We need a humanoid service robot on wheels for hotels and bars: two arms with five-fingered hands, and a head with a face that guests can talk to. It drives up, takes a glass or plate and hands it over. Our pilot hotels are short of night staff, and we want the first units with them within months, then about 50 a year. It's a premium product, so reliability and looks come before cost, but there's no money for moulds that 50 a year can't repay.

It has to lift 3 kg in each hand. Held out at full reach, that's only for the few seconds of a hand-over. It must pick things off anything from a 450 mm coffee table to a 1,100 mm bar. Keep it under 650 mm wide with the arms down, 850 mm long, 1.95 m tall and 125 kg. It should do at least 0.8 m/s, climb 1:12 ramps and run four hours on a charge. Our chargers are for 48 V packs. It works indoors on hard floors and carpet, and drinks will get spilt on it. The hands must come off at an ISO 9409-1-31.5-4-M5 flange, because we'll want other tools later.

People will stand right next to it. If the power goes or someone hits the stop, the body and arms must stay where they are, and staff must still be able to push it out of the way. The builder is a small machine shop that also prints plastic. Their printer takes nothing much longer than a third of a metre, and two people will put the robots together, so let them build it in sections on a bench.

# The design

**What the coffee table asks**

The 450 mm table sets the body's geometry and the 3 kg in each hand sets its torques. I plan on 110 kg: about 56 kg in the base and 54 kg above it, or 60 kg with both hands loaded. The main cases are the low reach, an arm held straight out, a stop from full speed, and a 1:12 ramp.

**Getting the shoulders down**

A lifting column is the obvious choice. From the base's deck at 168 mm to a hip at 1,050 mm it fills about 880 mm, and it must shrink by 480 mm to 400 mm. Two sections can't do that, and three add up their play under the shoulders. It also only moves straight up and down.

A folding leg does it with rotary drives that the robot needs anyway. The shin is 370 mm and the thigh 360 mm. With the ankle at 75° and the knee at 140°, the hip drops from 1,050 to 568 mm. Leaning the trunk 30° puts the shoulders at 880 mm. The grip lies 630 mm from the shoulder, so at 510 mm high it reaches about 720 mm ahead of the ankle. The knee sticks out 445 mm, so the hand gets about 275 mm past the table's edge.

**Not falling over**

Balancing on two wheels would shorten the base, but the robot would fall as soon as the stop cut its motors. I use two driven wheels in front and two casters behind.

In the low reach the loaded body's centre is about 0.29 m ahead of the ankle. With the base's own centre taken as under the ankle, the whole robot's is 60 × 0.286 / 116 = 0.148 m ahead. An axle 150 mm ahead of the ankle would leave nothing, so it goes 240 mm ahead, which leaves 92 mm. Standing, with the centre about 0.6 m up, a stop at 1.5 m/s² shifts the load by 0.6 × 1.5 / 9.81 = 0.09 m.

Chassis and belly plates are 10 mm steel, cut by laser. The belly plate alone weighs about 14 kg, right where weight helps, and the mass limit allows it. The 48 V, 30 Ah pack lies between them.

**Leg drives**

All torques rest on planned masses.

- Ankle, low reach: 60 × 9.81 × 0.286 = 168 N m, against 178 rated and 459 peak from a size 32 strain wave reducer at 120:1.
- Ankle at the point of tipping: the body's centre is 0.24 + 56 × 0.24 / 60 = 0.464 m ahead, so 273 N m. The brake holds 3.5 × 120 = 420 N m.
- Knee, with the thigh level and the trunk upright: (42 × 0.36 + 5 × 0.18) × 9.81 = 157 N m, against 178 rated.
- Hip, low reach: (36 × 0.235 + 6 × 0.69) × 9.81 = 124 N m, against 87 rated and 217 peak. The waist's pitch drive is also somewhat over its 87. Low reaches are therefore short, or held on the brakes.

Each leg drive is 94 mm long and is screwed between two 8 mm plates, so its housing is part of the frame. At ankle, knee and hip the output turns one cheek and a 6805 ball bearing on a trunnion carries the far one, so the reducer's crossed rollers don't take the side load alone.

**One drive, five sizes**

Fourteen joints share one layout: reducer, frameless motor, spring-applied brake, two encoders and driver board round a hollow shaft. At 50 robots a year that is 700 drives, enough to justify turning our own housings. Housings and carriers are 6061 and rotor shafts are 42CrMo4. The six wrist and two neck actuators are bought whole, because at 42 mm across there is little to gain by making them.

**Arms**

Each arm has seven axes, so the hand can keep a glass level while the elbow moves aside. For the arm held straight out:

- Shoulder: the load takes 3 × 9.81 × 0.63 = 18.5 N m and the arm about 16, so 35 N m, against 31 rated and 70 peak. That suits a hand-over, not a long hold.
- Elbow: the load takes 3 × 9.81 × 0.38 = 11.2 N m and the forearm and hand about 4, against 16 rated.
- Wrist: the load takes 3 × 9.81 × 0.14 = 4.1 N m and the hand about 0.8, against 5 rated. There is almost no reserve.

The wrist's roll actuator fills the wrist itself. The pitch actuator therefore sits 90 mm up the forearm and works through two 18 mm cranks and a bronze rod. The arm links are milled from 7075.

**Hands**

Screw actuators bend the four fingers, and two worm servos move the thumb. Both kinds lock themselves, so a glass stays held without power. A 3 kg bag hooked over four fingers loads each with 7.4 N × 0.034 m = 0.25 N m, against 0.45 rated.

**Skin without moulds**

Fifty sets a year can't repay injection moulds. The covers are sintered PA12, mostly with 2 or 2.5 mm walls, and painted. Those of shin, thigh, torso and nose are longer than the printer's room, so each is printed in parts and glued in a 6 mm half lap. The two rubber halves of the neck cover are pressed in simple two-part moulds and the visor is vacuum formed.

**Stopping, holding, pushing away**

The stop button on the back halts the joints and ramps down the wheels. After 0.8 s a safety relay drops every driver's torque and opens the contactor. Springs then close the brakes. The computer stays on.

While a second button is held, a reserve battery on the belly plate opens the wheels' parking brakes, so staff can push the robot away even when the main pack is dead. It holds 25 Wh; with 15 W planned for each brake that lasts 25 / 30 = 0.8 h. The joints' brakes stay shut, because an arm would sink with its brakes open.

**Cables**

Power, control and Ethernet climb the leg through the 25 mm bores of the hollow shafts. Power and control run in three lengths with plugs, Ethernet in one. Arm leads run from joint to joint the same way. Only the wrist and the thumb need loops of slack.

**Assembly and service**

Drives, shin frame, pelvis, torso and arms are each built on the bench. Chassis and casters come first, then leg, torso and arms, then base covers and wheels. The belly plate then rises with battery and power parts, on twelve M6 screws, and the nose goes on last. Two screws free it again; it pulls off forward and bares the fuses.

**Check against the brief**

- Width, length, height: met, at 558, 740 and 1,740 mm, standing with arms down. The wider stance asked for below must fit in the 92 mm of width left.
- Mass: met on plan, 110 kg; to be weighed.
- 3 kg a hand: met by the drives, for seconds at full reach and with the load centred in the grip. Longer holds with the forearm level aren't shown: elbow and wrist run at 15 of 16 and 4.9 of 5 N m on planned masses. If the weighed arm is heavier, they need larger drives. Grip on smooth objects is to be tested.
- 450 to 1,100 mm: met at the bar, where the grip reaches √(630² − 250²) − 340 = 238 mm past the wheels. The low end, a short reach, is still in doubt: its 92 mm clears the 90 mm tipping limit below only on planned masses. If weighing takes that away, the axle must move forward.
- Speed: met; 575°/s on a 100 mm radius is 1.0 m/s.
- 1:12 ramp: met; 116 × 9.81 × 0.083 × 0.1 / 2 = 4.7 N m a wheel, against 10 rated and an 8 N m parking brake.
- Four hours: to be tested; 48 × 30 / 4 allows 360 W on average.
- Carpet: to be tested, with casters of only 75 mm.
- 48 V: met by the pack. Whether the buyer's chargers end at its 54.6 V and suit its 15 A contacts must be asked.
- Hand flange: met, with four M5 threads on the 31.5 mm circle, the 20 mm recess and a 5 mm hole for a locating pin. With plain through holes a standard tool would need an adapter. The hand itself is held by M3 screws with washers, which pass through those threads into inserts in the palm.
- Holding without power: met for leg, waist and arms down to the elbow, with brakes good for 420 N m at knee and hip against 157 at most, 72 at the shoulder against 35 and 25 at the elbow against 15. The wrist brake's torque isn't stated, and must exceed 4.9 N m. The neck's pitch has the wrist's actuator, because without its brake the head would nod. The neck's yaw has no brake, so the head may turn while the trunk leans. It needs the wrist's actuator too.
- Pushing away: met by the release button, after a stop and with a dead main pack. Without the reserve battery the parking brakes would stay shut, and dragging the robot against them would take 2 × 8 / 0.1 = 160 N, so the controller warns when the reserve runs low.
- Freeing someone caught by an arm: missed. The arm's brakes stay shut, and forcing the shoulder's takes 0.6 × 120 = 72 N m, or 72 / 0.63 = 114 N at the grip. The arms need a release of their own; where staff can reach it, and what keeps the freed arm from sinking onto the person, is to be worked out.
- Spilt drinks: to be tested, and a weak spot. The reducers have lip seals, but the gaps between covers are open. The boards still need a coat of acrylic lacquer, with the plugs masked. Shelter for the parts on the belly plate is missed: they need a drip cover, and how it drains, passes the leg's cables and still lets warm air out is to be worked out.
- Cost: not costed, nor are the neck cover's moulds weighed against 50 a year.
- First units within months, then 50 a year: open; a schedule needs the makers' lead times and the two builders' hours.
- Reliability: not shown; the drives' life must be worked out, the overloaded hip's first.
- Guests beside a moving arm: open. At 120°/s the grip moves at 1.3 m/s, so a safe speed must be worked out from the force of a blow.

Two more risks stay. The casters stand only 88 mm off centre, so sideways support at the ankle is about 175 mm, and 160 mm when they swivel inward. A loaded arm out to that side brings 35 + 3 × 9.81 × 0.193 = 41 N m about the robot's middle, so (113 × 9.81 × 0.16 − 41) / 1.41 = 97 N at the shoulders tips it. With guests beside it that is a miss: wheels and casters must stand wider, and so must the tail round the casters; how far is to be worked out. And the joints can reach poses that tip the robot. The controller must therefore be made to refuse any pose that brings the whole robot's centre, with or without 3 kg in each hand, within 90 mm of the edge of its support. The low reach keeps 92 mm, but a stop from full speed would use all of that, and down a 1:12 ramp it shifts the load by 92 + 600 / 12 = 142 mm. While the robot drives, the limit at the front and rear edges is therefore 160 mm; standing upright it has at least 240 mm. A second, safety-rated controller must shut the brakes if the first one fails. That is missed too: how it learns the joints' angles by itself, and how early it must act, is to be worked out.

**Tipping, caught guests and wet boards**

The wider stance, the second controller, the arms' own release, the drip cover, the boards' lacquer and the neck yaw's brake are not in the model that follows. All six hold up its release.

design.py (build123d, millimetres) builds the pieces and their assembly, and ends with product, the parts list, where each made piece names the folder of its shop programs. Part 1 of 5:

FILE: design.py
"""Wheeled humanoid service robot: folding leg on a two-wheel base, waist, two seven-axis arms, two six-axis hands and a head."""

import math
from bisect import bisect
from contextlib import contextmanager
from functools import cache
from itertools import accumulate
from typing import NamedTuple

from build123d import *


# ---------------------------------------------------------------- axes
TRACK, WHEEL_R, TYRE_W = 484, 100, 58
AXLE_Y = -240
ANKLE_Z, SHIN, THIGH = 320, 370, 360
KNEE_Z = ANKLE_Z + SHIN
HIP_Z = KNEE_Z + THIGH
PELVIS, WAIST_RISE, YAW_RISE = 113, 103, 70.5  # hip to waist pitch, on to waist roll, on to the yaw drive's face
SHOULDER_X, SHOULDER_Z, SPLAY = 193, 1410, 4.7
ARM_SEAM, ELBOW, FOREARM_SEAM, WRIST, HAND = -121, -250, -350, -490, -560  # down the arm from the shoulder
ELBOW_Y = -16  # the elbow axis lies ahead of the arm
HAND_X = 5
NECK_SEAT, NECK_PITCH = 54, 115  # above the shoulders

# ---------------------------------------------------------------- fits and fasteners
WALL, THIN, SEAM = 2.5, 2, 0.15  # large covers, arm covers, half a seam
LEAD_IN, SLIP, BOND, TIGHT, PRINTED_SLIP = 0.5, 0.03, 0.05, 0.02, 0.35
PITCH = {2: 0.4, 2.5: 0.45, 3: 0.5, 4: 0.7, 5: 0.8, 6: 1, 8: 1.25}
CLEAR = {2: 2.4, 2.5: 2.9, 3: 3.4, 4: 4.5, 5: 5.5, 6: 6.6, 8: 9}
HEAD = {2: 3.8, 2.5: 4.5, 3: 5.5, 4: 7, 5: 8.5, 6: 10, 8: 13}
SINK = {2: 4.4, 2.5: 5.2, 3: 6.2, 4: 8, 5: 9.5, 6: 11, 8: 14.5}
PILOT_HOLE = {2.2: 1.7, 2.9: 2.3}  # for screws that form their thread in plastic
BOARD_T, BOARD_RISE = 1.6, 5
LAP, GLUE_GAP = 6, 0.1  # the half lap of a cover that is glued from two prints
# Pieces that fit the printer's room only aslant are drawn as they lie in it: the axis and the angle of each turn.
TAIL_LIE, FORK_LIE, THIGH_LIE = (Axis.Z, -7), (Axis.X, 35), (Axis.Z, 45)
LENGTHS = (4, 5, 6, 8, 10, 12, 14, 16, 18, 20, 22, 25, 28, 30, 35, 40, 45, 50)


class Joint(NamedTuple):
    """One size of drive. Its axis is z, it is mounted by the face z = 0, and its output points to +z. All of it is"""

    size: int
    d: float
    length: float
    bolt: float  # mounting screws: thread, circle, number
    pcd: float
    bolts: int
    ring: float  # thickness of the link's ring, and its bore
    seat: float
    flange: float  # output: diameter, height, pilot, cable bore
    hub: float
    pilot: float
    bore: float
    out_bolt: float
    out_pcd: float
    out_bolts: int
    foot: float  # thickness of the driven link
    reducer: float = 0
    tube: float = 0
    bearing: tuple = (0, 0, 0)
    rotor_seat: float = 0
    rotor: float = 0
    stator: float = 0
    stack: float = 0
    brake: tuple = (0, 0)
    board: float = 0
    board_bolt: float = 0
    nose: float = 0  # how far the reducer's output ring stands ahead of the face; a flange makes up the rest of the hub
    gear: int = 0  # the reducer's catalogue size

    mount_holes = property(lambda j: circle_of(j.pcd, j.bolts, 180 / j.bolts))
    out_holes = property(lambda j: circle_of(j.out_pcd, j.out_bolts, 180 / j.out_bolts))
    rear_holes = property(lambda j: circle_of(j.pcd, j.bolts // 2, 45 if j.bolts == 8 else 0))
    way = property(lambda j: 180 if j.size in (17, 20) else 90)  # where the cables enter the carrier
    clock = property(lambda j: j.way - 180 if j.size < 25 else 0)  # turns the small boards' sockets to that way
    board_pcd = property(lambda j: j.board - 2.4 * j.board_bolt - 2)
    board_holes = property(lambda j: circle_of(j.board_pcd, 3, j.clock))
    socket = property(lambda j: j.board / 2 - 6.3)  # the radius at which the board's sockets stand
    brake_holes = property(lambda j: j.board / 2 - 2.8)  # and the one at which the brake's wires are soldered in
    lead = property(lambda j: 3 if j.size < 25 else 5)  # the motor's three wires
    lead_hole = property(lambda j: circle_of(max(j.brake[0] + 2, j.rotor + 6) + j.lead, 1, 60 + j.clock))  # over the stator, outside the brake
    motor = property(lambda j: 20 if j.size == 17 else j.size)
    shared = property(lambda j: 32 if j.size == 25 else j.motor)  # the size whose rotor shaft, brake, encoders and board it has
    dowel_hole = property(lambda j: circle_of(j.out_pcd, 1, 0))
    dowel = property(lambda j: 4 if j.size > 20 else 3 if j.size > 14 else 2)
    rear = property(lambda j: j.carrier_z - SPIGOT)
    bay = property(lambda j: round(j.pcd - CLEAR[j.bolt] - 2.6))
    output = property(lambda j: round(0.56 * j.reducer))
    carrier_z = property(lambda j: -j.reducer - j.bearing[2] - j.stack - 2)
    brake_z = property(lambda j: j.carrier_z - j.bearing[2] - PRELOAD_GAP - LIP)
    board_z = property(lambda j: j.brake_z - j.brake[1] - 4.5)
    tube_z = property(lambda j: j.board_z - BOARD_T - 4)
    output_ring = property(lambda j: TALL_RING if j.size > 20 else LOW_RING)  # in the small drives a plug slides in under it


SPIGOT, CAP_T, PRELOAD_GAP, LIP, RING_STEP = 1.5, 2, 0.8, 1.2, 0.8
LOW_RING, TALL_RING = 1.5, 2.6  # heights of the encoders' magnet rings; a tall one reaches down to its sensor
PLUG_WAY, SOCKET_ROOM, SPUR_R = 16, 3.5, 31  # the window to a small board's socket, wide and high; the radius at which the large board's socket lies
S32 = Joint(32, 142, 94, 5, 131, 8, 8, 113, 110, 30, 70, 25, 6, 100, 12, 12, 28, 29, (40, 52, 7), 44, 70, 112, 22, (70, 8), 86, 3, 16, 32)
S25 = Joint(25, 110, 94, 4, 101, 8, 8, 89, 86, 30, 50, 25, 5, 75, 12, 12, 28, 29, (40, 52, 7), 44, 56, 85, 22, (70, 8), 86, 3, 9, 25)
S20 = Joint(20, 90, 68, 3, 82, 8, 8, 73, 70, 9.5, 30, 12, 4, 58, 8, 14, 19.5, 15, (20, 27, 4), 23, 35, 60, 16, (44, 7), 62, 2, 9.5, 20)
S17 = Joint(17, 80, 68, 3, 72, 6, 6, 59, 56, 7, 30, 12, 4, 46, 8, 7, 19.5, 15, (20, 27, 4), 23, 35, 60, 16, (44, 7), 62, 2, 7, 17)
S14 = Joint(14, 62, 63, 2.5, 55, 6, 5, 47, 44, 6, 22, 9, 3, 34, 6, 7, 20.5, 11.5, (15, 21, 4), 17, 27, 45, 11, (32, 6), 48, 2, 6, 17)
W25 = S25._replace(hub=S25.nose)  # the waist's yoke lies straight on its reducer
S11 = Joint(11, 42, 40, 2.5, 36, 4, 5, 29, 28, 6, 12, 7, 3, 21, 4, 6)  # bought whole, for wrist and neck

# ---------------------------------------------------------------- base
BASE_HW, RIM_W, RIM_TOP, RIM_BOTTOM, DECK_Z = 211, 46.5, 172, 28, 168
SIDE_Y, FLANK_R, FLANK_ANGLE = 100, 500, 20  # the plan runs straight to SIDE_Y, then in two arcs to the tail
TAIL_R = FLANK_R - (FLANK_R - BASE_HW) / math.cos(math.radians(FLANK_ANGLE))
TAIL_Y = SIDE_Y + (FLANK_R - TAIL_R) * math.sin(math.radians(FLANK_ANGLE))
DECK_SEAM, NOSE_BOTTOM, INLET_Z = 30, 43, 72
BORDER_W, BORDER_RISE = 23, 1.5  # the facet in which nose and deck rise to the rim
NOSE_SEAM = -110  # the nose is larger than the printer's room, so it is glued here in a half lap
COLLAR_SEAM = AXLE_Y + 24  # so is the side rim, which is parted here
CHASSIS_Z, CHASSIS_T, BELLY_Z, BELLY_T = 140, 10, 44, 10
CHASSIS_TOP, BELLY_TOP = CHASSIS_Z + CHASSIS_T, BELLY_Z + BELLY_T
WALL_X, WALL_T, AXLE_D, AXLE_FLATS, CROSS_Y = 184, 12, 16, 13, 198
BASE_CAMERA_Z, FRONT_LIDAR_Y, PLINTH_Z, REAR_LIDAR_Y = 103, -140, 194, 300
COLLAR_SCREWS, RIM_SCREWS, TAIL_SCREWS = [(176, AXLE_Y - 8), (176, AXLE_Y + 14)], [(176, -180), (176, 80)], [(160, 222), (70, 346)]
NOSE_FEET, DECK_SCREWS = [(x, y) for x in (-150, 150) for y in (AXLE_Y + 10, 10)], [(148, 70), (132, 240), (26, 334)]
NOSE_SCREWS = [(x, BELLY_Z + BELLY_T / 2) for x in (-120, 120)]  # under the air inlet; with these out the nose pulls off forward and bares the fuses
REAR_LIDAR_RISE, ISOLATOR, ISOLATOR_Y, KNOB_D = 20, (48, 48, 44), 236, 26
PEDESTAL = [(164, -130, 130, -236, 28, 2.3, -30), (171, -112, 112, -208, 27, 2.3, -30), (181, -92, 92, -172, 26, 2.3, -30), (196, -73, 73, -136, 25, 2.3, -30),
            (215, -62, 62, -106, 24, 2.3, -30), (232, -58, 58, -79, 23, 2.3, -30), (250, -56, 56, -61, 23, 2.3, -30), (280, -54, 54, -45, 23, 2.3, -30)]
FORK_HW, FORK_GAP, FORK_R = 103, 75, 64
FORK_SCREWS = {-1: [(-32, -66), (-9, -88)], 1: [(62, -60), (66, -104)]}  # from the ankle axis

# ---------------------------------------------------------------- leg
PLATE_X = 47  # inner face of the shin's and the pelvis's plates
CHEEK_X = PLATE_X + S32.hub  # inner face of the fork's and the thigh's plates
SHIN_SEAM, THIGH_SEAM = 128, 236  # the covers are longer than the printer's room, so they are glued here in a half lap
SHIN_SCREWS = {0: [(14, 82), (14, 114)], 1: [(14, 146), (14, 280)]}
THIGH_SCREWS = {0: [(32, 80), (32, 200)], 1: [(30, 256), (26, 306)]}
# Rows of a cover: height, from and to across, from and to in depth, fullness, depth of the widest line.
SHIN_ROWS = [(-77, -68, 68, -77, 77, 8.5, 0), (25, -67.5, 67.5, -76, 76, 7.5, 0), (80, -63.5, 63.5, -57, 59, 5, 0), (121, -62.5, 62.5, -52, 54, 4.5, 0), (200, -65.5, 65.5, -62, 54, 4.5, 0),
             (280, -67.5, 67.5, -79, 67, 5, 0), (345, -68, 68, -87, 85, 6, 0), (458, -68, 68, -88, 88, 6, 0)]
SHIN_FACET = [(5, 101), (40, 85), (80, 69), (121, 62), (200, 70), (280, 84), (345, 98), (390, 110)]  # height, distance of the corner facets from the axis
THIGH_ROWS = [(-88, -95, 95, -88, 88, 5, 0), (25, -98, 98, -86, 86, 5, 0), (105, -102.5, 102.5, -82, 82, 4.2, 0), (170, -109.5, 109.5, -80, 80, 3.4, 0), (236, -118, 118, -74, 74, 2.9, 0),
              (300, -116.5, 116.5, -66, 66, 2.9, 0), (350, -112, 112, -62, 62, 3, 0), (380, -108, 108, -58, 58, 3.1, 0), (398, -103, 103, -50, 50, 3, 0), (411, -92, 92, -39, 39, 3, 0),
              (418, -77, 77, -24, 24, 3, 0), (421, -50, 50, -12, 12, 3, 0)]
KNEE_ROOF = [(-71, 152), (-54, 88), (-24, 99), (68, 175)]
GUARD_SCREWS = [(-22, 160), (14, 170)]
HIP_DRUM_R, HIP_DRUM_HW = 60, 55
PELVIS_R, PELVIS_HW, DRUM_SCREWS = S25.d / 2 + 1, 28, [(21.5, PELVIS / 2)]

# ---------------------------------------------------------------- torso, from the shoulder axis
TORSO_ROWS = [(-319, -115, 115, -100, 86, 5.6, 0), (-294, -118.5, 118.5, -100, 88, 5, 0), (-243, -126, 126, -99, 92, 4.1, 0), (-193, -131, 131, -98, 97, 3.6, 0), (-143, -134, 134, -96.5, 101, 3.5, 0),
              (-93, -138, 138, -96, 104, 3.6, 0), (-30, -139.5, 139.5, -88, 105, 3.5, 0), (8, -142, 142, -78, 102, 3.3, 0), (30, -144, 144, -67, 86, 3, 0), (41, -143, 143, -60, 73, 2.8, 0),
              (46, -132, 132, -57, 67, 2.6, 0), (51, -114, 114, -54, 62, 2.3, 0), (60, -93, 93, -51, 57, 2.1, 0), (78, -71, 71, -43.5, 50, 2, 0), (92, -58, 58, -42, 47, 2, 0),
              (106, -49, 49, -41, 45, 2, 0), (128, -44, 44, -41, 43, 2, 0)]
COLLAR = (93, 68)  # half axes of the neck line
CHEST = [(117, 70), (116, 45), (111, 19), (101, -41), (91, -99), (77, -126), (49, -137), (0, -140)]
HEM_ARCH = [(109, -320), (103, -301), (89, -273), (59, -260), (0, -256)]
HEM_EDGE = [(107, -320), (93, -302), (66, -292), (0, -290)]
SIDE_ARCH = [(62, -320), (54, -302), (36, -281), (0, -270)]  # seen from the side; it passes over the thigh as the waist rolls
CHEST_CAMERA_Z, ARMHOLE_X = -116, 135
ARMHOLE_SCREWS = [(24, -62), (-24, -62), (34, -27), (-34, -27)]
STOP_BUTTON, RELEASE_BUTTON = BUTTONS = [(86, -46), (-86, -46)]
TORSO_SEAM = -126  # the shells are larger than the printer's room, so they are glued here in a half lap

# ---------------------------------------------------------------- head, from the neck's pitch axis; its rows run along y: depth, across, height
FACE_Y, HEAD_SEAM, FRAME_Y = -62, -22, -44
EGG = (2.3, 2.1)
HEAD_ROWS = [(FACE_Y, -76, 76, -11, 208, EGG, 114), (-44, -82, 82, -10, 213, EGG, 117), (-12, -86, 86, -3, 215, EGG, 120), (14, -84.5, 84.5, 8, 213.5, EGG, 123), (94, -82.5, 82.5, 16, 211.5, EGG, 125)]
VISOR_ROWS = [(-106, -72.3, 72.3, -7.8, 204.8, EGG, 112), (FACE_Y + 2, -72.5, 72.5, -8, 205, EGG, 112)]
VISOR_T, NECK_HOLE = 1.5, 108
EAR_Z, CHIN_CAMERA_Z = 80, 8
FACE_SCREWS, SKULL_SCREWS = [(x * 60, z) for x in (-1, 1) for z in (72, 160)], [(x * 44, z) for x in (-1, 1) for z in (86, 150)]

# ---------------------------------------------------------------- arm, from the shoulder; +x is outward
ROLL_FACE, ELBOW_FACE, WRIST_FACE, HAND_FACE = 27, 26, 24, -17  # mounting faces of the drives
SHOULDER_DRUM_R, ELBOW_DRUM_R, WRIST_DRUM_R = 42, 34, 23.5
SHOULDER_ROWS = [(ARM_SEAM + 0.5, -38, 40, -38, 46, 2.6, 0), (-106, -40, 40.5, -41, 47, 2.7, 0), (-88, -45, 42, -47, 49, 2.9, 0), (-60, -48, 44, -53, 52, 3.3, 0), (-40, -48.5, 46, -56, 54, 3.8, 0),
                 (-14, -48, 44.5, -59, 55, 5, 0), (12, -46, 41, -59, 55, 5, 0), (27, -41, 34, -58, 53, 4.5, 0), (35, -31, 22, -56, 50, 4, 0), (38.5, -18, 8, -52, 45, 3.5, 0)]
SHOULDER_SCREWS, SHOULDER_TIES = [(-10, -84), (10, -84)], [(-39, -62), (38.5, -56)]
UPPER_ROWS = [(-240, -36, 36, -36, 29, 2.8, 0), (-205, -36, 36, -36, 33, 2.8, 0), (-165, -37, 37, -37, 39, 2.7, 0), (ARM_SEAM - 0.5, -38.5, 38.5, -38, 46, 2.6, 0)]
UPPER_SCREWS = [(8, -146), (8, -196)]
ELBOW_ROWS = [(FOREARM_SEAM + 0.5, -39, 39, -38, 38, 2.8, 0), (-320, -40.5, 40.5, -35, 37, 3, 0), (-298, -43, 43, -33, 35, 4, 0), (-281, -45, 45, -38, 30, 6, -5), (-265, -46, 46, -50, 23.5, 8, -13),
              (-213, -46, 46, -53, 21, 8, ELBOW_Y)]
ELBOW_SCREWS = [(8, -312), (8, -334)]
FOREARM_ROWS = [(-522, -15, 43, -32, 32, 4.6, 0), (-469, -21, 43, -33, 33, 4.6, 0), (-435, -28, 43, -35, 35, 4.4, 0), (-400, -34, 43, -36, 36, 4.2, 0), (-380, -36, 42.5, -37, 37, 3.6, 0),
                (FOREARM_SEAM - 0.5, -38, 40, -38, 38, 2.8, 0)]
FOREARM_SCREWS, FOREARM_PAD_X = [(7, -431), (7, -458)], 37.5
ROD_LENGTH, CRANK_R, CRANK_PIN = 90, 18, 4  # two equal cranks and a rod take the wrist's pitch down the cheek
CUFF_ROWS = [(HAND + 0.5, -17, 27, -32.5, 24, 3, -10), (-546, -21, 28, -36, 27, 3, -10), (-532, -19, 25, -35, 25, 3, -10), (-520, -14, 18, -33, 20, 3, -10), (-508, -12, 13, -32, 14, 3, -10)]
CUFF_SCREWS = [(-4, -536), (11, -536)]
WRIST_OUT = 20  # degrees; the tail of the forearm ends the hand's swing outward

# ---------------------------------------------------------------- hand, from its flange; the palm faces -x
PALM_ROWS = [(-95, -9, 14, -44, 44, 7, 0), (-76, -14, 17, -45, 45, 6, 0), (-40, -15, 19, -44, 44, 5, 0), (-14, -16, 21, -39, 39, 3.5, 0), (0, -18, 19, -29, 29, 3.5, 0)]
BACK_X, KNUCKLE_Z, FINGER_PITCH, FINGER_W = 8, -86, 20.5, 16
PROXIMAL, DISTAL, FINGER_BEND, TIP_BEND = 34, 44, 16, 29
PIN, PIN_HOLE, PIN_SEAT = 2, 2.2, 1.98  # steel pins run in the one hole, and are pressed into the other
DRIVE_ARM, ANCHOR_ARM, TIP_ARM, MID_BEND = 6.5, 5, 5, 42.5  # levers of the finger linkage
THUMB_X, THUMB_Y, THUMB_REACH, THUMB_Z = -20, -30, 21, -21
METACARPAL, THUMB_TIP, THUMB_BEND, THUMB_TIP_BEND = 54, 31, 15, -19


# ================================================================ features that many pieces share
ADD, CUT, KEEP = Mode.ADD, Mode.SUBTRACT, Mode.INTERSECT
FACING = {"x": Plane.YZ, "y": Plane.XZ, "z": Plane.XY}  # sketches lie in (y, z), (x, z) and (x, y)
UPRIGHT = Plane((0, 0, 0), x_dir=(0, 0, 1), z_dir=(0, 1, 0))  # rows along z
LYING = Plane((0, 0, 0), x_dir=(0, 1, 0), z_dir=(0, 0, 1))  # rows along y
ACROSS = Plane((0, 0, 0), x_dir=(0, 0, 1), z_dir=(1, 0, 0))  # rows along z, with barrels about y
ORIGIN = [(0, 0)]


def polar(r, angle):
    return r * math.cos(math.radians(angle)), r * math.sin(math.radians(angle))


def circle_of(d, count, first):
    return [polar(d / 2, first + k * 360 / count) for k in range(count)]


def moved(points, centre):
    return [(u + centre[0], v + centre[1]) for u, v in points]


def both(points):
    """The points and their mirror images in the first coordinate."""
    return [(s * u, v) for s in (1, -1) for u, v in points]


def screw_length(m, grip, bite=1.5):
    return next(length for length in LENGTHS if length >= grip + bite * m)


def thread_depth(m, grip):
    return math.ceil(screw_length(m, grip) - grip + 1)


def point(axis, uv, w):
    return Vector({"x": (w, *uv), "y": (uv[0], w, uv[1]), "z": (*uv, w)}[axis])


def outline(corners):
    """A sketch through corners (u, v) or (u, v, radius)."""
    with BuildSketch() as sketch:
        with BuildLine():
            Polyline([c[:2] for c in corners], close=True)
        make_face()
        for u, v, r in (c for c in corners if len(c) > 2):
            fillet(sketch.vertices().sort_by_distance((u, v, 0))[0], r)
    return sketch.sketch


def lobes(*discs):
    """A sketch of discs (u, v, radius), each joined to the next by their tangents."""
    with BuildSketch() as sketch:
        for (u, v, r), (p, q, s) in zip(discs, discs[1:]):
            heading, spread = math.degrees(math.atan2(q - v, p - u)), math.degrees(math.acos((r - s) / math.hypot(p - u, q - v)))
            on = lambda x, y, radius, angle: Vector(x, y) + Vector(polar(radius, heading + angle))
            with BuildLine():
                ThreePointArc(on(u, v, r, spread), on(u, v, r, 180), on(u, v, r, -spread))
                Line(on(u, v, r, -spread), on(p, q, s, -spread))
                ThreePointArc(on(p, q, s, -spread), on(p, q, s, 0), on(p, q, s, spread))
                Line(on(p, q, s, spread), on(u, v, r, spread))
            make_face()
    return sketch.sketch


def disc(r, centre=(0, 0)):
    return Sketch([Pos(*centre) * Face(Wire.make_circle(r))])


def rectangle(u0, u1, v0, v1):
    return outline([(u0, v0), (u1, v0), (u1, v1), (u0, v1)])


def blended(r, *shapes):
    """A sketch of several shapes, with the inside corners between them rounded for the cutter."""
    with BuildSketch() as sketch:
        for shape in shapes:
            add(shape)
        face = sketch.face()
        covered = lambda corner: sum(face.is_inside(Vector(corner) + Vector(p)) for p in circle_of(0.1, 36, 5))
        fillet([corner for corner in sketch.vertices() if covered(corner) > 19], r)
    return sketch.sketch


def stadium(width, height, v=0):
    return lobes((height / 2 - width / 2, v, height / 2), (width / 2 - height / 2, v, height / 2))


def arch(half, grow=0):
    """A sketch inside a smooth curve that is given by its right half, from the end to the middle."""
    with BuildSketch() as sketch:
        with BuildLine():
            sign = math.copysign(1, half[-1][1] - half[0][1])
            right = [(u + grow * bool(u), v + sign * grow * (k > 1)) for k, (u, v) in enumerate(half)]
            curve = Spline(right + [(-u, v) for u, v in right[-2::-1]])
            Line(curve @ 1, curve @ 0)
        make_face()
    return sketch.sketch


def placed_on(sketch, axis, w):
    return Pos(point(axis, (0, 0), w)) * (FACING[axis] * sketch)


def plate(sketch, axis, a, b, mode=ADD):
    """Extrudes a sketch from a to b along an axis."""
    return extrude(placed_on(sketch, axis, min(a, b)), abs(b - a), dir=point(axis, (0, 0), 1), mode=mode)


def block(x0, x1, y0, y1, z0, z1, mode=ADD, r=0, axis="z"):
    spans = {"x": (x0, x1), "y": (y0, y1), "z": (z0, z1)}
    (u0, u1), (v0, v1) = (spans[k] for k in "xyz" if k != axis)
    return plate(outline([(*c, r) if r else c for c in ((u0, v0), (u1, v0), (u1, v1), (u0, v1))]), axis, *spans[axis], mode)


def turned(profile, axis="z", at=ORIGIN, mode=ADD):
    """Revolves a closed profile of (diameter, place along the axis) at each of the points."""
    face = Face(Wire.make_polygon([point(axis, (d / 2, 0), w) for d, w in profile]))
    solid = Solid.revolve(face, 360, Axis((0, 0, 0), point(axis, (0, 0), 1)))
    add([Pos(point(axis, uv, 0)) * solid for uv in at], mode=mode)


def rod(d, a, b, axis="z", at=ORIGIN, mode=ADD, bore=0):
    turned([(bore, a), (d, a), (d, b), (bore, b)], axis, at, mode)


def drilled(d, a, b, axis="z", at=ORIGIN):
    rod(d, a, b, axis, at, CUT)


def seat(d, mouth, floor, axis="z", at=ORIGIN):
    """A bore that locates something, with a lead-in at its mouth."""
    step = math.copysign(LEAD_IN, floor - mouth)
    turned([(0, mouth), (d + 2 * LEAD_IN, mouth), (d, mouth + step), (d, floor), (0, floor)], axis, at, CUT)


def tapped(m, mouth, end, axis="z", at=ORIGIN):
    """A blind thread from mouth to end; its tap drill goes three pitches further."""
    core, tip = m - PITCH[m], end + math.copysign(3 * PITCH[m], end - mouth)
    turned([(0, mouth), (m, mouth), (m, end), (core, end), (core, tip), (0, tip)], axis, at, CUT)


def sunk(m, mouth, floor, end, axis="z", at=ORIGIN):
    """A clearance hole from mouth to end, counterbored for a cap screw as far as floor."""
    turned([(0, mouth), *[(SINK[m], mouth), (SINK[m], floor)] * (floor != mouth), (CLEAR[m], floor), (CLEAR[m], end), (0, end)], axis, at, CUT)


def drive_ring(j, axis, face, way, centre=(0, 0), thick=None, under=None):
    """The seat and screw holes for a drive that lies against face, with its output through the plate in the direction way."""
    far = face + way * (thick or j.ring)
    seat(j.seat, face, far, axis, [centre])
    sunk(j.bolt, far, face + way * (under or j.ring - j.bolt), face, axis, moved(j.mount_holes, centre))


def drive_foot(j, axis, face, way, centre=(0, 0), thick=None, passage=None, under=None):
    """The pilot, cable bore, dowel and screw holes of a link that lies on a drive's output at face. under: the metal under the heads."""
    far = face + way * (thick or j.foot)
    seat(j.pilot, face, face + way * 2.5, axis, [centre])
    drilled(passage or j.bore + 2, face, far, axis, [centre])
    sunk(j.out_bolt, far, face + way * (under or j.foot - j.out_bolt), face, axis, moved(j.out_holes, centre))
    if j.reducer:
        drilled(j.dowel + 0.1, face, face + way * min(thick or j.foot, j.foot), axis, moved(j.dowel_hole, centre))


def mirrored(piece):
    with BuildPart() as part:
        add(piece)
        mirror(about=Plane.YZ, mode=Mode.REPLACE)
    return part.part


def aslant(piece, lie):
    with BuildPart() as part:
        add(piece.rotate(*lie))
    return part.part


def righted(lie, sense=1):
    """Turns a piece that is drawn aslant back into its place; sense is -1 for its mirror image."""
    axis, angle = lie
    return Location((0, 0, 0), axis.direction, -sense * angle)


# ================================================================ smooth bodies through rows
def section(x, y0, y1, z0, z1, n, mid, side):
    """The outline across X at x: y0 to y1 wide at height mid, z0 to z1 high. n: 2 an ellipse, 6 nearly square, above and below."""
    y, half, edges = (y0 + y1) / 2, (y1 - y0) / 2, []
    for high, power in zip((z1 - mid, z0 - mid), n):
        turns = [k * math.pi / 400 for k in range(401)]
        rise = [abs(math.sin(t)) ** (2 / power) if 0 < k < 400 else 0 for k, t in enumerate(turns)]
        fine = [(y + half * math.copysign(abs(math.cos(t)) ** (2 / power), math.cos(t)), mid + high * r) for t, r in zip(turns, rise)]
        run = [0, *accumulate(map(math.dist, fine, fine[1:]))]
        spots = [(bisect(run, s := run[-1] * k / 12) - 1, s) for k in range(1, 12)]
        between = [[a + (b - a) * (s - run[i]) / (run[i + 1] - run[i]) for a, b in zip(fine[i], fine[i + 1])] for i, s in spots]
        ways = [Vector(0, 0, math.copysign(run[-1] / 12, way * high)) for way in (1, -1)]
        edges.append(Edge.make_spline([Vector(x, *p) for p in (fine[0], *between, fine[-1])], ways, parameters=list(range(13)), scale=False))
    return Wire([edges[side < 0], Edge.make_line((x, y0, mid), (x, y1, mid))] if side else edges)


def rounded(row, depth, how):
    """Rows that close an end over depth, as a dome or as a barrel."""
    x, y0, y1, z0, z1, n, mid = row
    y, out = (y0 + y1) / 2, []
    for f in (0.12, 0.2, 0.3, 0.4, 0.5, 0.6, 0.7, 0.8, 0.87, 0.93, 0.97, 0.99, 1):
        across = f if how == "dome" else 1 - 0.1 * (1 - f) ** 2
        out.append((x + depth * (1 - math.sqrt(1 - f * f)), y + (y0 - y) * across, y + (y1 - y) * across, mid + (z0 - mid) * f, mid + (z1 - mid) * f, n, mid))
    return out


def even(rows):
    """Rows at even steps, on curves that pass through the given ones and never overshoot them."""
    flat = [(*r[:5], *(r[5] if isinstance(r[5], tuple) else (r[5], r[5])), r[6]) for r in rows]
    steps = [math.hypot(b[0] - a[0], max(abs(v - u) for u, v in zip(a[1:5], b[1:5]))) for a, b in zip(flat, flat[1:])]
    rates = [[(v - u) / h for u, v in zip(a, b)] for a, b, h in zip(flat, flat[1:], steps)]
    slopes = [rates[0], *([2 * p * q / (p + q) if p * q > 0 else 0 for p, q in zip(a, b)] for a, b in zip(rates, rates[1:])), rates[-1]]
    out, count = [], min(max(round(sum(steps) / 12), 20), 48)
    for i in range(count):
        s, k = i * sum(steps) / (count - 1), 0
        while k < len(steps) - 1 and s > steps[k]:
            s, k = s - steps[k], k + 1
        t, h = s / steps[k], steps[k]
        r = [(1 + 2 * t) * (1 - t) ** 2 * a + t * (1 - t) ** 2 * h * p + t * t * (3 - 2 * t) * b + t * t * (t - 1) * h * q for a, b, p, q in zip(flat[k], flat[k + 1], slopes[k], slopes[k + 1])]
        out.append((*r[:5], (r[5], r[6]), r[7]))
    return out


def inset(rows, wall):
    """The rows of the surface that lies a wall further in."""
    out = []
    for k, r in enumerate(rows):
        a, b = rows[max(k - 1, 0)], rows[min(k + 1, len(rows) - 1)]
        leans = [math.atan((b[i] - a[i]) / (b[0] - a[0]) * (-1 if i % 2 else 1)) for i in range(1, 5)]
        steepest = max(leans, key=abs)
        shift = wall * math.sin(steepest)
        across = [(wall - shift * math.sin(lean)) / math.cos(lean) for lean in leans]
        out.append((r[0] + shift, *(r[i + 1] + across[i] * (-1 if i % 2 else 1) for i in range(4)), *r[5:]))
    return out


def body(rows, wall=0, start=None, end=None, side=0, at=UPRIGHT):
    """A smooth solid through rows. start, end: (depth, "dome" or "barrel") rounds that end, "shut" closes it square, None leaves it open.
    With a wall it is the room inside. side 1 or -1 gives the half behind or before the widest line."""
    rows = inset(rows, wall) if wall else list(rows)
    for way, how in ((1, start), (-1, end)):
        first, *rest = rows[::way]
        if isinstance(how, tuple):
            ends = rounded((first[0] + way * wall, *first[1:]), way * (how[0] - wall), how[1])
        else:
            ends = [(first[0] + way * (0.2 if how else -1.5) * wall, *first[1:])]
        rows = (ends + rest)[::way]
    part = side * (-1 if wall else SEAM)
    return Solid.make_loft([at * section(*r[:6], r[6] + part, side) for r in even(rows)])


def half_lap(inside, axis, seam, way, tongue, along=((-300, 300, -300, 300),)):
    """Ends the cover that is being built at a seam; what lies toward way goes. The inner half of its wall runs on as a tongue, or is rebated for one.
    inside: gives the room behind a wall of any thickness. along: the stretches of the seam that are lapped."""
    with BuildPart() as lap:
        for stretch in along:
            plate(rectangle(*stretch), axis, *((seam - way, seam + way * LAP) if tongue else (seam - way * (LAP + GLUE_GAP), seam + way)))
        add(inside((WALL + (GLUE_GAP if tongue else -GLUE_GAP)) / 2), mode=KEEP)
    with BuildPart() as waste:
        plate(rectangle(-400, 400, -400, 400), axis, seam, seam + way * 600)
        add(lap.part, mode=CUT if tongue else ADD)
    add(waste.part, mode=CUT)


def side_bosses(at, face, m):
    """Leaves bosses in a cover's room, from a frame's face at x = face out to the wall."""
    rod(3.2 * m, face, math.copysign(200, face), "x", at, CUT)


def side_screws(at, face, m):
    way = math.copysign(1, face)
    sunk(m, way * 200, face + way * THIN, face, "x", at)


# ================================================================ the drives: every size has the same pieces, and none of them is in view
def rear_grip(j):
    """What the rear screws pass through: the carrier, and the cap or the link's far plate."""
    return j.length + j.rear + (CAP_T if j.size < 25 else j.ring - j.bolt)


@cache
def make_housing(j):
    """The thin front bearing slips into its seat, and retaining compound holds it there against the wave generator's thrust."""
    front, outside, width, c = -j.reducer, j.bearing[1] + TIGHT, j.bearing[2], LEAD_IN
    step, spigot = front - width - 1, j.stator - SLIP
    with BuildPart() as part:
        turned([(outside - 2.5, front + SPIGOT), (spigot - 2 * c, front + SPIGOT), (spigot, front + SPIGOT - c), (spigot, front), (j.d - 2 * c, front), (j.d, front - c), (j.d, j.rear + c),
                (j.d - 2 * c, j.rear), (j.stator + 2 * c, j.rear), (j.stator, j.rear + c), (j.stator, step), (j.stator - 5, step), (j.stator - 5, step + 1), (outside + 2 * c, step + 1),
                (outside, step + 1 + c), (outside, front), (outside - 2.5, front)])
        tapped(j.bolt, front, front - thread_depth(j.bolt, j.ring - j.bolt + j.reducer), "z", j.mount_holes)
        tapped(j.bolt, j.rear, j.rear + thread_depth(j.bolt, rear_grip(j)), "z", j.rear_holes)
    return part.part


@cache
def make_carrier(j):
    """Closes the motor; holds the brake and the driver board. The rear bearing floats in it, against a wave washer."""
    outside, c, spigot, end = j.bearing[1] + TIGHT / 2, LEAD_IN, j.stator - SLIP, -j.length
    floor = j.brake_z + LIP
    with BuildPart() as part:
        turned([(outside + 2 * c, j.carrier_z), (spigot - 2 * c, j.carrier_z), (spigot, j.carrier_z - c), (spigot, j.rear), (j.d - 2 * c, j.rear), (j.d, j.rear - c), (j.d, end + c), (j.d - 2 * c, end),
                (j.bay + 2 * c, end), (j.bay, end + c), (j.bay, j.brake_z), (outside - 2.5, j.brake_z), (outside - 2.5, floor), (outside, floor), (outside, j.carrier_z - c)])
        drilled(CLEAR[j.bolt], j.rear, end, "z", j.rear_holes)
        drilled(j.board_bolt, j.carrier_z, j.brake_z, "z", j.board_holes)
        drilled(j.lead + 0.5, j.carrier_z, j.brake_z, "z", j.lead_hole)
        if j.size > 20:
            plate(Rot(0, 0, j.way) * stadium(2 * j.d, j.bore + 2), "z", end, j.board_z, CUT)  # cable way
        else:
            plate(Rot(0, 0, j.way) * rectangle(0, j.d, -PLUG_WAY / 2, PLUG_WAY / 2), "z", end, j.board_z + SOCKET_ROOM, CUT)  # bares the socket under the board
    return part.part


def inner_ring(size):
    """The outside of a bearing's inner ring."""
    return size[0] + 0.32 * (size[1] - size[0])


@cache
def make_rotor_shaft(j):
    """Both bearings stop on its shoulders, the magnets on its collar and the encoder's ring on the step at its end."""
    journal, bore, c = j.bearing[0] + TIGHT / 2, j.tube + (1 if j.size < 25 else 2), 0.3
    front, shoulder, end = -j.output - 0.5, -j.reducer - j.bearing[2], j.board_z + 2.5
    magnets, abutment, tail = j.rotor_seat - BOND, round(inner_ring(j.bearing) - 0.2, 1), j.bearing[0] - RING_STEP
    with BuildPart() as part:
        turned([(bore, front), (journal - 2 * c, front), (journal, front - c), (journal, shoulder), (abutment, shoulder), (abutment, shoulder - 0.4), (j.rotor_seat + 2, shoulder - 0.4),
                (j.rotor_seat + 2, shoulder - 1), (magnets, shoulder - 1), (magnets, j.carrier_z + 2 * c), (abutment, j.carrier_z), (journal, j.carrier_z),
                (journal, end + 1.5 + c), (journal - c, end + 1.5), (tail, end + 1.5), (tail, end), (bore, end)])
    return part.part


@cache
def make_output_shaft(j):
    """The tube that carries the cables and the output encoder's ring, with the pilot for the driven link. In the leg it has a flange, which reaches out to the cheek."""
    c, top, pilot, tube, tail = LEAD_IN, j.hub + 2, j.pilot - SLIP, j.tube - BOND, j.tube - RING_STEP
    flanged = j.hub > j.nose
    spigot, root = j.tube + 6 + (-SLIP if flanged else TIGHT), j.nose - 3
    mouth = (j.pilot - 10, j.nose + 2) if flanged else (j.bore + 6, top - 3)
    flange = [(j.flange - 2 * c, j.hub), (j.flange, j.hub - c), (j.flange, j.nose + c), (j.flange - 2 * c, j.nose)] * flanged
    with BuildPart() as part:
        turned([(mouth[0], top), (pilot - 2 * c, top), (pilot, top - c), (pilot, j.hub), *flange, (spigot, j.nose), (spigot, root + c), (spigot - 2 * c, root), (tube, root),
                (tube, j.tube_z + j.output_ring), (tail, j.tube_z + j.output_ring), (tail, j.tube_z), (j.bore, j.tube_z), (j.bore, mouth[1])])
        if flanged:
            drilled(CLEAR[j.out_bolt], j.nose, j.hub, "z", j.out_holes)
            drilled(j.dowel, j.hub, j.hub - 10, "z", j.dowel_hole)
    return part.part


@cache
def make_drive_cap(j):
    with BuildPart() as part:
        rod(j.d, 0, CAP_T, bore=j.bore + 5)
        drilled(CLEAR[j.bolt], 0, CAP_T, "z", j.rear_holes)
    return part.part


@cache
def make_cable_bush(j):
    """Keeps the cables off the edge of the cap's hole."""
    hole, bore = j.bore + 5 + BOND, j.bore + 3.5
    with BuildPart() as part:
        turned([(bore, CAP_T), (hole, CAP_T), (hole, 0), (hole + 4, 0), (hole + 4, -0.8), (bore + 2.5, -0.8), (bore, 0.4)])
    return part.part


@cache
def make_driver_board(j):
    with BuildPart() as part:
        rod(j.board, 0, BOARD_T, bore=j.tube + 2)
        drilled(j.board_bolt + 0.2, 0, BOARD_T, "z", circle_of(j.board_pcd, 3, 0))
    return part.part


@cache
def make_reducer_case(j):
    """The outer ring of the crossed roller bearing, with its lip seal and the flexspline."""
    with BuildPart() as part:
        turned([(j.flange + 0.1, SPIGOT), (j.seat - SLIP, SPIGOT), (j.seat - SLIP, 0), (j.d, 0), (j.d, -j.reducer), (j.stator, -j.reducer), (j.stator, SPIGOT + 0.3 - j.reducer),
                (2.5 * j.gear + 0.2, SPIGOT + 0.3 - j.reducer), (2.5 * j.gear + 0.2, -j.output - 0.1), (j.flange + 0.1, -j.output - 0.1)])
        drilled(CLEAR[j.bolt], 0, -j.reducer, "z", j.mount_holes)
    return part.part


@cache
def make_reducer_output(j):
    with BuildPart() as part:
        turned([(j.tube + 6, j.nose), (j.flange, j.nose), (j.flange, -j.output), (j.tube + 1, -j.output), (j.tube + 1, j.nose - 3.5), (j.tube + 6, j.nose - 3.5)])
        drilled(j.out_bolt, j.nose, j.nose - 3 * j.out_bolt, "z", j.out_holes)
        if j.hub == j.nose:
            drilled(j.dowel, j.nose, j.nose - 1.5 * j.dowel, "z", j.dowel_hole)
    return part.part


@cache
def make_ring(outside, bore, a, b):
    """Stators, magnet rotors, encoder rings and washers."""
    with BuildPart() as part:
        rod(outside, a, b, bore=bore)
    return part.part


def hubbed(j, outside, a, b, bearing_face):
    """A disc from a to b on the rotor shaft, with a hub that stops on a bearing's inner ring."""
    bore = j.bearing[0] + TIGHT / 2 - max(TIGHT, j.bearing[0] / 1000)  # the press fit carries the brake's torque: a thousandth of the journal or more
    with BuildPart() as part:
        rod(outside, a, b, bore=bore)
        rod(inner_ring(j.bearing), b, bearing_face, bore=bore)
    return part.part


@cache
def make_wave_generator(j):
    return hubbed(j, 2.5 * j.gear, -j.output - 0.5, SPIGOT + 0.5 - j.reducer, -j.reducer)


def make_wave_washer(j):
    """At its fitted height."""
    return make_ring(j.bearing[1] - 0.2, j.bearing[1] - 3, j.brake_z + LIP, j.brake_z + LIP + PRELOAD_GAP)


def make_stator(j):
    return make_ring(j.stator - BOND, j.rotor + 1, j.carrier_z + 1, j.carrier_z + 1 + j.stack)


def make_magnet_rotor(j):
    return make_ring(j.rotor, j.rotor_seat, j.carrier_z + 1, j.carrier_z + 1 + j.stack)


def make_bearing(size, outer):
    bore, outside, width = size
    parting, race, face = inner_ring(size) + 0.1 * outer, 0.15 * (outside - bore), outside if outer else bore
    with BuildPart() as part:
        turned([(face, 0), (parting, 0), (parting, width / 2 - race), (parting - race, width / 2), (parting, width / 2 + race), (parting, width), (face, width)])
    return part.part


@cache
def make_brake(j):
    with BuildPart() as part:
        end = j.brake_z - j.brake[1]
        for u, v in j.board_holes:
            plate(lobes((0.7 * u, 0.7 * v, 1.3 * j.board_bolt), (u, v, 1.3 * j.board_bolt)), "z", j.brake_z, end)
        rod(j.brake[0], j.brake_z, end)
        rod(2.5 * j.board_bolt, end, j.board_z, "z", j.board_holes)
        drilled(j.bearing[0] + 9.1, j.brake_z, end)
        drilled(CLEAR[j.board_bolt], j.brake_z, j.board_z, "z", j.board_holes)
    return part.part


@cache
def make_brake_disc(j):
    return hubbed(j, j.bearing[0] + 9, j.brake_z - j.brake[1], j.brake_z - 0.5, j.carrier_z - j.bearing[2])


def make_motor_encoder(j):
    return make_ring(j.bearing[0] + 8, j.bearing[0] - RING_STEP + BOND, j.board_z + 4 - TALL_RING, j.board_z + 4)


def make_output_encoder(j):
    return make_ring(j.tube + 8, j.tube - RING_STEP + BOND, j.tube_z, j.tube_z + j.output_ring)


@cache
def make_actuator_case():
    j = S11
    with BuildPart() as part:
        turned([(j.flange + 0.1, SPIGOT), (j.seat - SLIP, SPIGOT), (j.seat - SLIP, 0), (j.d, 0), (j.d, 1 - j.length), (j.d - 2, -j.length), (j.bore, -j.length), (j.bore, -8.1), (j.flange + 0.1, -8.1)])
        drilled(j.bolt, 0, -7, "z", j.mount_holes)
    return part.part


@cache
def make_actuator_output():
    j = S11
    with BuildPart() as part:
        turned([(j.bore, j.hub + 2), (j.pilot - SLIP, j.hub + 2), (j.pilot - SLIP, j.hub), (j.flange, j.hub), (j.flange, -8), (j.bore, -8)])
        drilled(j.out_bolt, j.hub, j.hub - 8, "z", j.out_holes)
    return part.part


# ================================================================ frame of the base
WALL_FRONT, WALL_MID = AXLE_Y - 34, WALL_X + WALL_T / 2
WALL_SCREWS, CROSS_SCREWS = (AXLE_Y - 8, AXLE_Y + 24, -125, -35, 55, 150), (-140, -50, 50, 140)
BELLY_SCREWS = both([(WALL_MID, y) for y in WALL_SCREWS[1:]]) + [(x, CROSS_Y) for x in CROSS_SCREWS[1:3]]
FOOT_X, FOOT_SCREWS = CHEEK_X + S32.foot / 2, [37 + 21 * k for k in range(5)]
CASTER_AT, CASTER_H, CASTER_R, CASTER_TRAIL = (88, 285), 100, 37.5, 26
BATTERY, BATTERY_Y = (340, 190, 78), 91
BATTERY_SCREWS = both([(150, -75), (150, 75)])
POWER_BOARD, POWER_BOARD_Y, POWER_BOARD_RISE = (120, 90), AXLE_Y + 80, 8
POWER_BOARD_SCREWS = both([(55, -40), (55, 40)])
POWER_FUSES = [(14, -14), (-22, -2)]
POWER_PLUGS = {"battery": (-20, 28), "charger": (20, 35), "to contactor": (47, 28), "from contactor": (47, 13.5), "wheels": (-50, 6), "relay": (52, -14), "chopper": (38, -36),
               "controller": (-36, -37), "harness": (14, -32), "control": (-2, -32), "wheel stop": (-52, -12), "reserve": (-46, 28)}
# Bought units on the belly plate: place, and size across, along and high. Each has a lug at both ends.
BELLY_UNITS = {"Wheel drive": ((-125, AXLE_Y + 102), (84, 70, 30)), "Base controller": ((-125, AXLE_Y + 20), (76, 60, 24)), "Contactor": ((125, AXLE_Y + 114), (60, 44, 52)),
               "Safety relay": ((125, AXLE_Y + 60), (84, 40, 46)), "Brake resistor": ((125, AXLE_Y + 8), (76, 36, 20)),
               "Reserve battery": ((-125, AXLE_Y + 188), (80, 70, 30))}
CHARGER_Y, CHARGER, CHARGER_LEAD_X = -70, (90, 40, 10), 20


def lugs(size):
    return both([(size[0] / 2 + 5, 0)])


@cache
def make_chassis_plate():
    """Steel, like the belly plate, to keep the weight low."""
    with BuildPart() as part:
        plate(base_plan(8, AXLE_Y - 18), "z", 0, CHASSIS_T)
        mirror(about=Plane.YZ)
        for x0, x1, y0, y1 in ((-64, 64, AXLE_Y + 20, -90), (-64, 64, -70, 10), (-56, 56, 40, 170), (84, 136, AXLE_Y + 20, -10), (-136, -84, AXLE_Y + 20, -10)):
            block(x0, x1, y0, y1, 0, CHASSIS_T, CUT, 12)
        drilled(CLEAR[6], 0, CHASSIS_T, "z", both([(WALL_MID, y) for y in WALL_SCREWS] + [(FOOT_X, y) for y in FOOT_SCREWS]) + [(x, CROSS_Y) for x in CROSS_SCREWS])
        drilled(CLEAR[3], 0, CHASSIS_T, "z", both(COLLAR_SCREWS + RIM_SCREWS + TAIL_SCREWS + DECK_SCREWS))
        drilled(13, 0, CHASSIS_T, "z", both([CASTER_AT]) + [(0, REAR_LIDAR_Y)])
        drilled(KNOB_D + 2, 0, CHASSIS_T, "z", [(0, ISOLATOR_Y)])
        drilled(4, 0, CHASSIS_T, "z", moved(lugs(ISOLATOR), (0, ISOLATOR_Y)))
        drilled(3, 0, CHASSIS_T, "z", both([(20, REAR_LIDAR_Y + 17)]))
    return part.part


@cache
def make_belly_plate():
    with BuildPart() as part:
        hw, back = WALL_X + WALL_T, CROSS_Y + WALL_T / 2
        half = [(BASE_HW - RIM_W - 3, WALL_FRONT, 5), (BASE_HW - RIM_W - 3, AXLE_Y + 4, 5), (hw, AXLE_Y + 4, 5), (hw, back, 20)]
        plate(outline(half + [(-x, y, r) for x, y, r in half[::-1]]), "z", 0, BELLY_T)
        drilled(CLEAR[6], 0, BELLY_T, "z", BELLY_SCREWS)
        drilled(12, 0, BELLY_T, "z", [(CHARGER_LEAD_X, CHARGER_Y)])
        drilled(CLEAR[5], 0, BELLY_T, "z", moved(BATTERY_SCREWS, (0, BATTERY_Y)))
        drilled(4, 0, BELLY_T, "z", [p for at, size in BELLY_UNITS.values() for p in moved(lugs(size), at)] + moved(lugs(CHARGER), (0, CHARGER_Y)))
        drilled(3, 0, BELLY_T, "z", moved(POWER_BOARD_SCREWS, (0, POWER_BOARD_Y)))
        tapped(3, WALL_FRONT, WALL_FRONT + 8, "y", moved(NOSE_SCREWS, (0, -BELLY_Z)))
    return part.part


def axle_section(play):
    with BuildSketch() as sketch:
        Circle((AXLE_D + play) / 2)
        Rectangle(AXLE_FLATS + play, 2 * AXLE_D, mode=KEEP)
        fillet(sketch.vertices().filter_by(lambda v: abs(v.Y) > 1), 2.7)
    return sketch.sketch


@cache
def make_axle_wall():
    with BuildPart() as part:
        t = WALL_T / 2
        block(-t, t, WALL_FRONT, CROSS_Y - 14, BELLY_TOP, CHASSIS_Z)
        plate(Pos(AXLE_Y, WHEEL_R) * axle_section(0.1), "x", -t, t, CUT)
        tapped(6, CHASSIS_Z, CHASSIS_Z - 12, "z", [(0, y) for y in WALL_SCREWS])
        tapped(6, BELLY_TOP, BELLY_TOP + 12, "z", [(0, y) for y in WALL_SCREWS[1:]])
    return part.part


@cache
def make_cross_wall():
    with BuildPart() as part:
        t = WALL_T / 2
        block(-170, 170, -t, t, BELLY_TOP, CHASSIS_Z)
        tapped(6, CHASSIS_Z, CHASSIS_Z - 12, "z", [(x, 0) for x in CROSS_SCREWS])
        tapped(6, BELLY_TOP, BELLY_TOP + 12, "z", [(x, 0) for x in CROSS_SCREWS[1:3]])
    return part.part


@cache
def make_caster_post():
    with BuildPart() as part:
        top = CHASSIS_Z - CASTER_H
        turned([(14, 0), (39, 0), (40, 0.5), (40, top - 0.5), (39, top), (14, top), (13, top - 0.5), (13, 0.5)])
    return part.part


@cache
def make_power_board():
    with BuildPart() as part:
        block(-POWER_BOARD[0] / 2, POWER_BOARD[0] / 2, -POWER_BOARD[1] / 2, POWER_BOARD[1] / 2, 0, BOARD_T)
        drilled(3.2, 0, BOARD_T, "z", POWER_BOARD_SCREWS)
        drilled(2.4, 0, BOARD_T, "z", POWER_FUSES)  # pegs of the fuse holders
    return part.part


# ================================================================ frame of the leg. Side 1 is driven; side -1 runs on a ball bearing
IDLER_BEARING, IDLER_PILOT, IDLER_SCREWS = (25, 37, 7), 40, circle_of(70, 4, 45)
SPACER_D, SPACER_SCREWS, SHIN_SPACER, THIGH_SPACER = 56, circle_of(47, 4, 45), (4, 185), (0, 218)
CHEEK_OUT, PLATE_OUT = CHEEK_X + S32.foot, PLATE_X + S32.ring
GROOVE_W, GROOVE_DEEP, FORK_WINDOW = 12, 7, (44, -108)
LEG_BOARD, LEG_BOARD_SCREWS, SHIN_BOARD_AT, THIGH_BOARD_AT = (84, 46), both([(20, -19), (20, 19)]), (4, 114), (0, 272)
LEG_PLUGS = {"power in": (0, -13), "power out": (0, 0), "lead": (0, 19), "control in": (32, -9), "control out": (32, 9), "spur": (-33, 17.5), "spur signals": (-37.5, 6.5)}


def cheek_hub(j, side, centre):
    if side > 0:
        drive_foot(j, "x", CHEEK_X, 1, centre, passage=j.pilot - 10)
    else:
        seat(IDLER_PILOT, -CHEEK_X, -CHEEK_OUT, "x", [centre])
        sunk(5, -CHEEK_OUT, -CHEEK_X - 7, -CHEEK_X, "x", moved(IDLER_SCREWS, centre))


def plate_hub(j, side, centre, idler=True):
    if side > 0:
        drive_ring(j, "x", PLATE_X, 1, centre)
    else:
        turned([(0, -PLATE_X), (j.bay - SLIP, -PLATE_X), (j.bay - SLIP, SPIGOT - PLATE_X), (0, SPIGOT - PLATE_X)], "x", [centre])
        if idler:
            seat(IDLER_BEARING[1] - TIGHT, -PLATE_OUT, IDLER_BEARING[2] - PLATE_OUT, "x", [centre])
            drilled(IDLER_BEARING[1] - 3, -PLATE_OUT, 0, "x", [centre])
        block(-PLATE_X, 0, centre[0] - 12, centre[0] + 12, centre[1] - j.d / 2, centre[1] + j.d / 2, CUT)  # cable way
        sunk(j.bolt, -PLATE_OUT, j.bolt - PLATE_OUT, -PLATE_X, "x", moved(j.rear_holes, centre))


def spacer_seat(side, inner, outer, centre):
    seat(SPACER_D, side * inner, side * (inner + 1), "x", [centre])
    sunk(4, side * outer, side * (inner + 4), side * inner, "x", moved(SPACER_SCREWS, centre))

def waisted(discs, bar, r):
    """Discs (u, v, radius) on a bar (u0, u1), with rounded roots."""
    return blended(r, rectangle(*bar, discs[0][1], discs[-1][1]), *(disc(radius, (u, v)) for u, v, radius in discs))


@cache
def make_fork_cheek(side):
    foot = CHASSIS_TOP - ANKLE_Z
    with BuildPart() as part:
        plate(outline([(-57, 57, 56.9), (-57, -68, 16), (25, -138, 20), (25, foot), (134, foot), (134, -150, 30), (36, 57, 50)]), "x", side * CHEEK_X, side * CHEEK_OUT)
        cheek_hub(S32, side, (0, 0))
        drilled(3, side * CHEEK_X, side * CHEEK_OUT, "x", FORK_SCREWS[1] + FORK_SCREWS[-1])
        tapped(6, foot, foot + 14, "z", [(side * FOOT_X, y) for y in FOOT_SCREWS])
        if side > 0:
            plate(lobes((0, -20, GROOVE_W / 2), (0, -62, GROOVE_W / 2), (*FORK_WINDOW, GROOVE_W / 2)), "x", CHEEK_OUT - GROOVE_DEEP, CHEEK_OUT, CUT)
            plate(lobes((FORK_WINDOW[0] - 12, FORK_WINDOW[1] + 12.5, 8), (FORK_WINDOW[0] + 14, FORK_WINDOW[1] - 14.5, 8)), "x", CHEEK_X, CHEEK_OUT, CUT)
    return part.part


@cache
def make_shin_plate(side):
    with BuildPart() as part:
        r = S32.d / 2
        plate(waisted([(0, 0, r), (0, SHIN, r)], (-27, 35), 25), "x", side * PLATE_X, side * PLATE_OUT)
        for z in (0, SHIN):
            plate_hub(S32, side, (0, z))
        spacer_seat(side, PLATE_X, PLATE_OUT, SHIN_SPACER)
        drilled(3, side * PLATE_X, side * PLATE_OUT, "x", both(SHIN_SCREWS[0] + SHIN_SCREWS[1]) + moved(LEG_BOARD_SCREWS, SHIN_BOARD_AT) * (side > 0))
    return part.part


@cache
def make_thigh_plate(side):
    with BuildPart() as part:
        plate(lobes((0, 0, 57), (0, THIGH, 44)), "x", side * CHEEK_X, side * CHEEK_OUT)
        cheek_hub(S32, side, (0, 0))
        cheek_hub(S25, side, (0, THIGH))
        spacer_seat(side, CHEEK_X, CHEEK_OUT, THIGH_SPACER)
        drilled(3, side * CHEEK_X, side * CHEEK_OUT, "x", both(THIGH_SCREWS[0] + THIGH_SCREWS[1]) + moved(LEG_BOARD_SCREWS, THIGH_BOARD_AT) * (side < 0))
        sunk(3, side * CHEEK_OUT, side * (CHEEK_X + 4), side * CHEEK_X, "x", GUARD_SCREWS)
        if side > 0:
            plate(lobes((0, 10, GROOVE_W / 2), (0, THIGH_SPACER[1] - 12, GROOVE_W / 2)), "x", CHEEK_OUT - GROOVE_DEEP, CHEEK_OUT, CUT)
            plate(lobes((0, THIGH_BOARD_AT[1] - 10, 13), (0, THIGH_BOARD_AT[1] + 18, 13)), "x", CHEEK_X, CHEEK_OUT, CUT)  # cable way to the leg board
    return part.part


@cache
def make_leg_board():
    """Takes the leg's harness in and out, and gives two drives a fused spur each."""
    with BuildPart() as part:
        block(-LEG_BOARD[0] / 2, LEG_BOARD[0] / 2, -LEG_BOARD[1] / 2, LEG_BOARD[1] / 2, 0, BOARD_T)
        drilled(3.2, 0, BOARD_T, "z", LEG_BOARD_SCREWS)
    return part.part


@cache
def make_spacer(inner):
    with BuildPart() as part:
        end, d = inner + 1, SPACER_D - SLIP
        turned([(38, -end), (d - 1, -end), (d, 0.5 - end), (d, end - 0.5), (d - 1, end), (38, end)])
        for s in (1, -1):
            tapped(4, s * end, s * (end - 9), "z", SPACER_SCREWS)
    return part.part


@cache
def make_trunnion():
    """Stands on a far cheek at z = 0, and carries the ball bearing's inner ring."""
    nose, shoulder = IDLER_BEARING[0] - TIGHT, CHEEK_X - PLATE_OUT
    with BuildPart() as part:
        turned([(16, -4), (IDLER_PILOT - 1, -4), (IDLER_PILOT - SLIP, -3.5), (IDLER_PILOT - SLIP, 0), (91, 0), (92, 0.5), (92, 7.5), (91, 8), (40, 8), (40, shoulder - 1), (28, shoulder - 1),
                (28, shoulder), (nose, shoulder), (nose, shoulder + 6.5), (nose - 1, shoulder + 7), (16, shoulder + 7)])
        drilled(5, 0, 8, "z", IDLER_SCREWS)
    return part.part


@cache
def make_pelvis_plate(side):
    """The two plates and the housings of the hip and waist pitch drives make a closed frame."""
    with BuildPart() as part:
        plate(waisted([(0, 0, PELVIS_R), (0, PELVIS, PELVIS_R)], (-PELVIS_HW, PELVIS_HW), 6.5), "x", side * PLATE_X, side * PLATE_OUT)
        plate_hub(S25, side, (0, 0))
        plate_hub(W25, side, (0, PELVIS), False)
        sunk(3, side * PLATE_OUT, side * (PLATE_X + 4), side * PLATE_X, "x", both(DRUM_SCREWS))
    return part.part


# ================================================================ waist and torso frame
YOKE_X, WAIST_FACE, CROSS_T = PLATE_X + W25.hub, 37, S20.foot
YAW_FACE = HIP_Z + PELVIS + WAIST_RISE + YAW_RISE - SHOULDER_Z
DECK_LOW, DECK_HIGH = YAW_FACE - S20.ring, YAW_FACE + 4
SIDE_X, SIDE_OUT, SIDE_HW, TRAY_T, TRAY_LOW, TRAY_HIGH = 120, 128, 48, 4, -80, -12
SIDE_SCREWS, TRAY_SCREWS = both([(124, y) for y in (-36, -12, 12, 36)]), both([(124, -62), (124, -36)])
POSTS, POST_D = both([(38, -36), (38, 36)]), 12
COMPUTER, COMPUTER_Z, SPEAKER, SPEAKER_AT = (110, 92, 40), -34, (36, 44, 18), (90, -52)
TORSO_BOARD, TORSO_BOARD_Z, TORSO_BOARD_SCREWS = (116, 66), -47, both([(53, -28), (53, 3)])
TORSO_PLUGS = {"plus": (11, 5), "minus": (-11, 5), "control": (-30, -6), "computer": (30, -6), "speaker": (53.5, -8), "buttons": (30, -28.5)}
TORSO_LEADS = {name: (x, 28.5) for name, x in (("left shoulder", 47), ("left arm", 28), ("neck", 10), ("waist yaw", -10), ("right arm", -28), ("right shoulder", -47))}
TORSO_PEGS = both(moved(both([(2.35, 1.75)]), TORSO_PLUGS["computer"]))  # of the two plugs that lie on their side
SKULL_FACE, DISPLAY_Z, HEAD_CAMERA_Z, NECK_FACE = 30, 100, 168, 16
DISPLAY_SCREWS, MICROPHONES = both([(30, DISPLAY_Z)]), (50, 16, 6)
HEAD_FACE, HEAD_SCREWS = NECK_FACE + S11.hub, [(-32, 60), (-18, 68), (-2, 60)]


@cache
def make_waist_yoke():
    """From the waist pitch drive's output to the ring of the roll drive."""
    back, out, r, web = WAIST_FACE + S20.ring, YOKE_X + W25.foot, S20.d / 2, 12
    low, high = WAIST_RISE - r + 4, WAIST_RISE + 12
    with BuildPart() as part:
        plate(outline([(-back, -back, back - 0.1), (back, -back, back - 0.1), (back, high), (web, high), (-back, 22, 30)]), "x", YOKE_X, out)
        plate(blended(12, disc(r, (0, WAIST_RISE)), rectangle(0, out, low, high)), "y", WAIST_FACE, back)
        plate(outline([(r + 1, high), (r + 1, low), (YOKE_X, low, 9.9), (YOKE_X, low - 12), (out, low - 12), (out, high)]), "y", web, back)
        drive_foot(W25, "x", YOKE_X, 1, passage=W25.bore + 6)
        drive_ring(S20, "y", WAIST_FACE, 1, (0, WAIST_RISE))
    return part.part
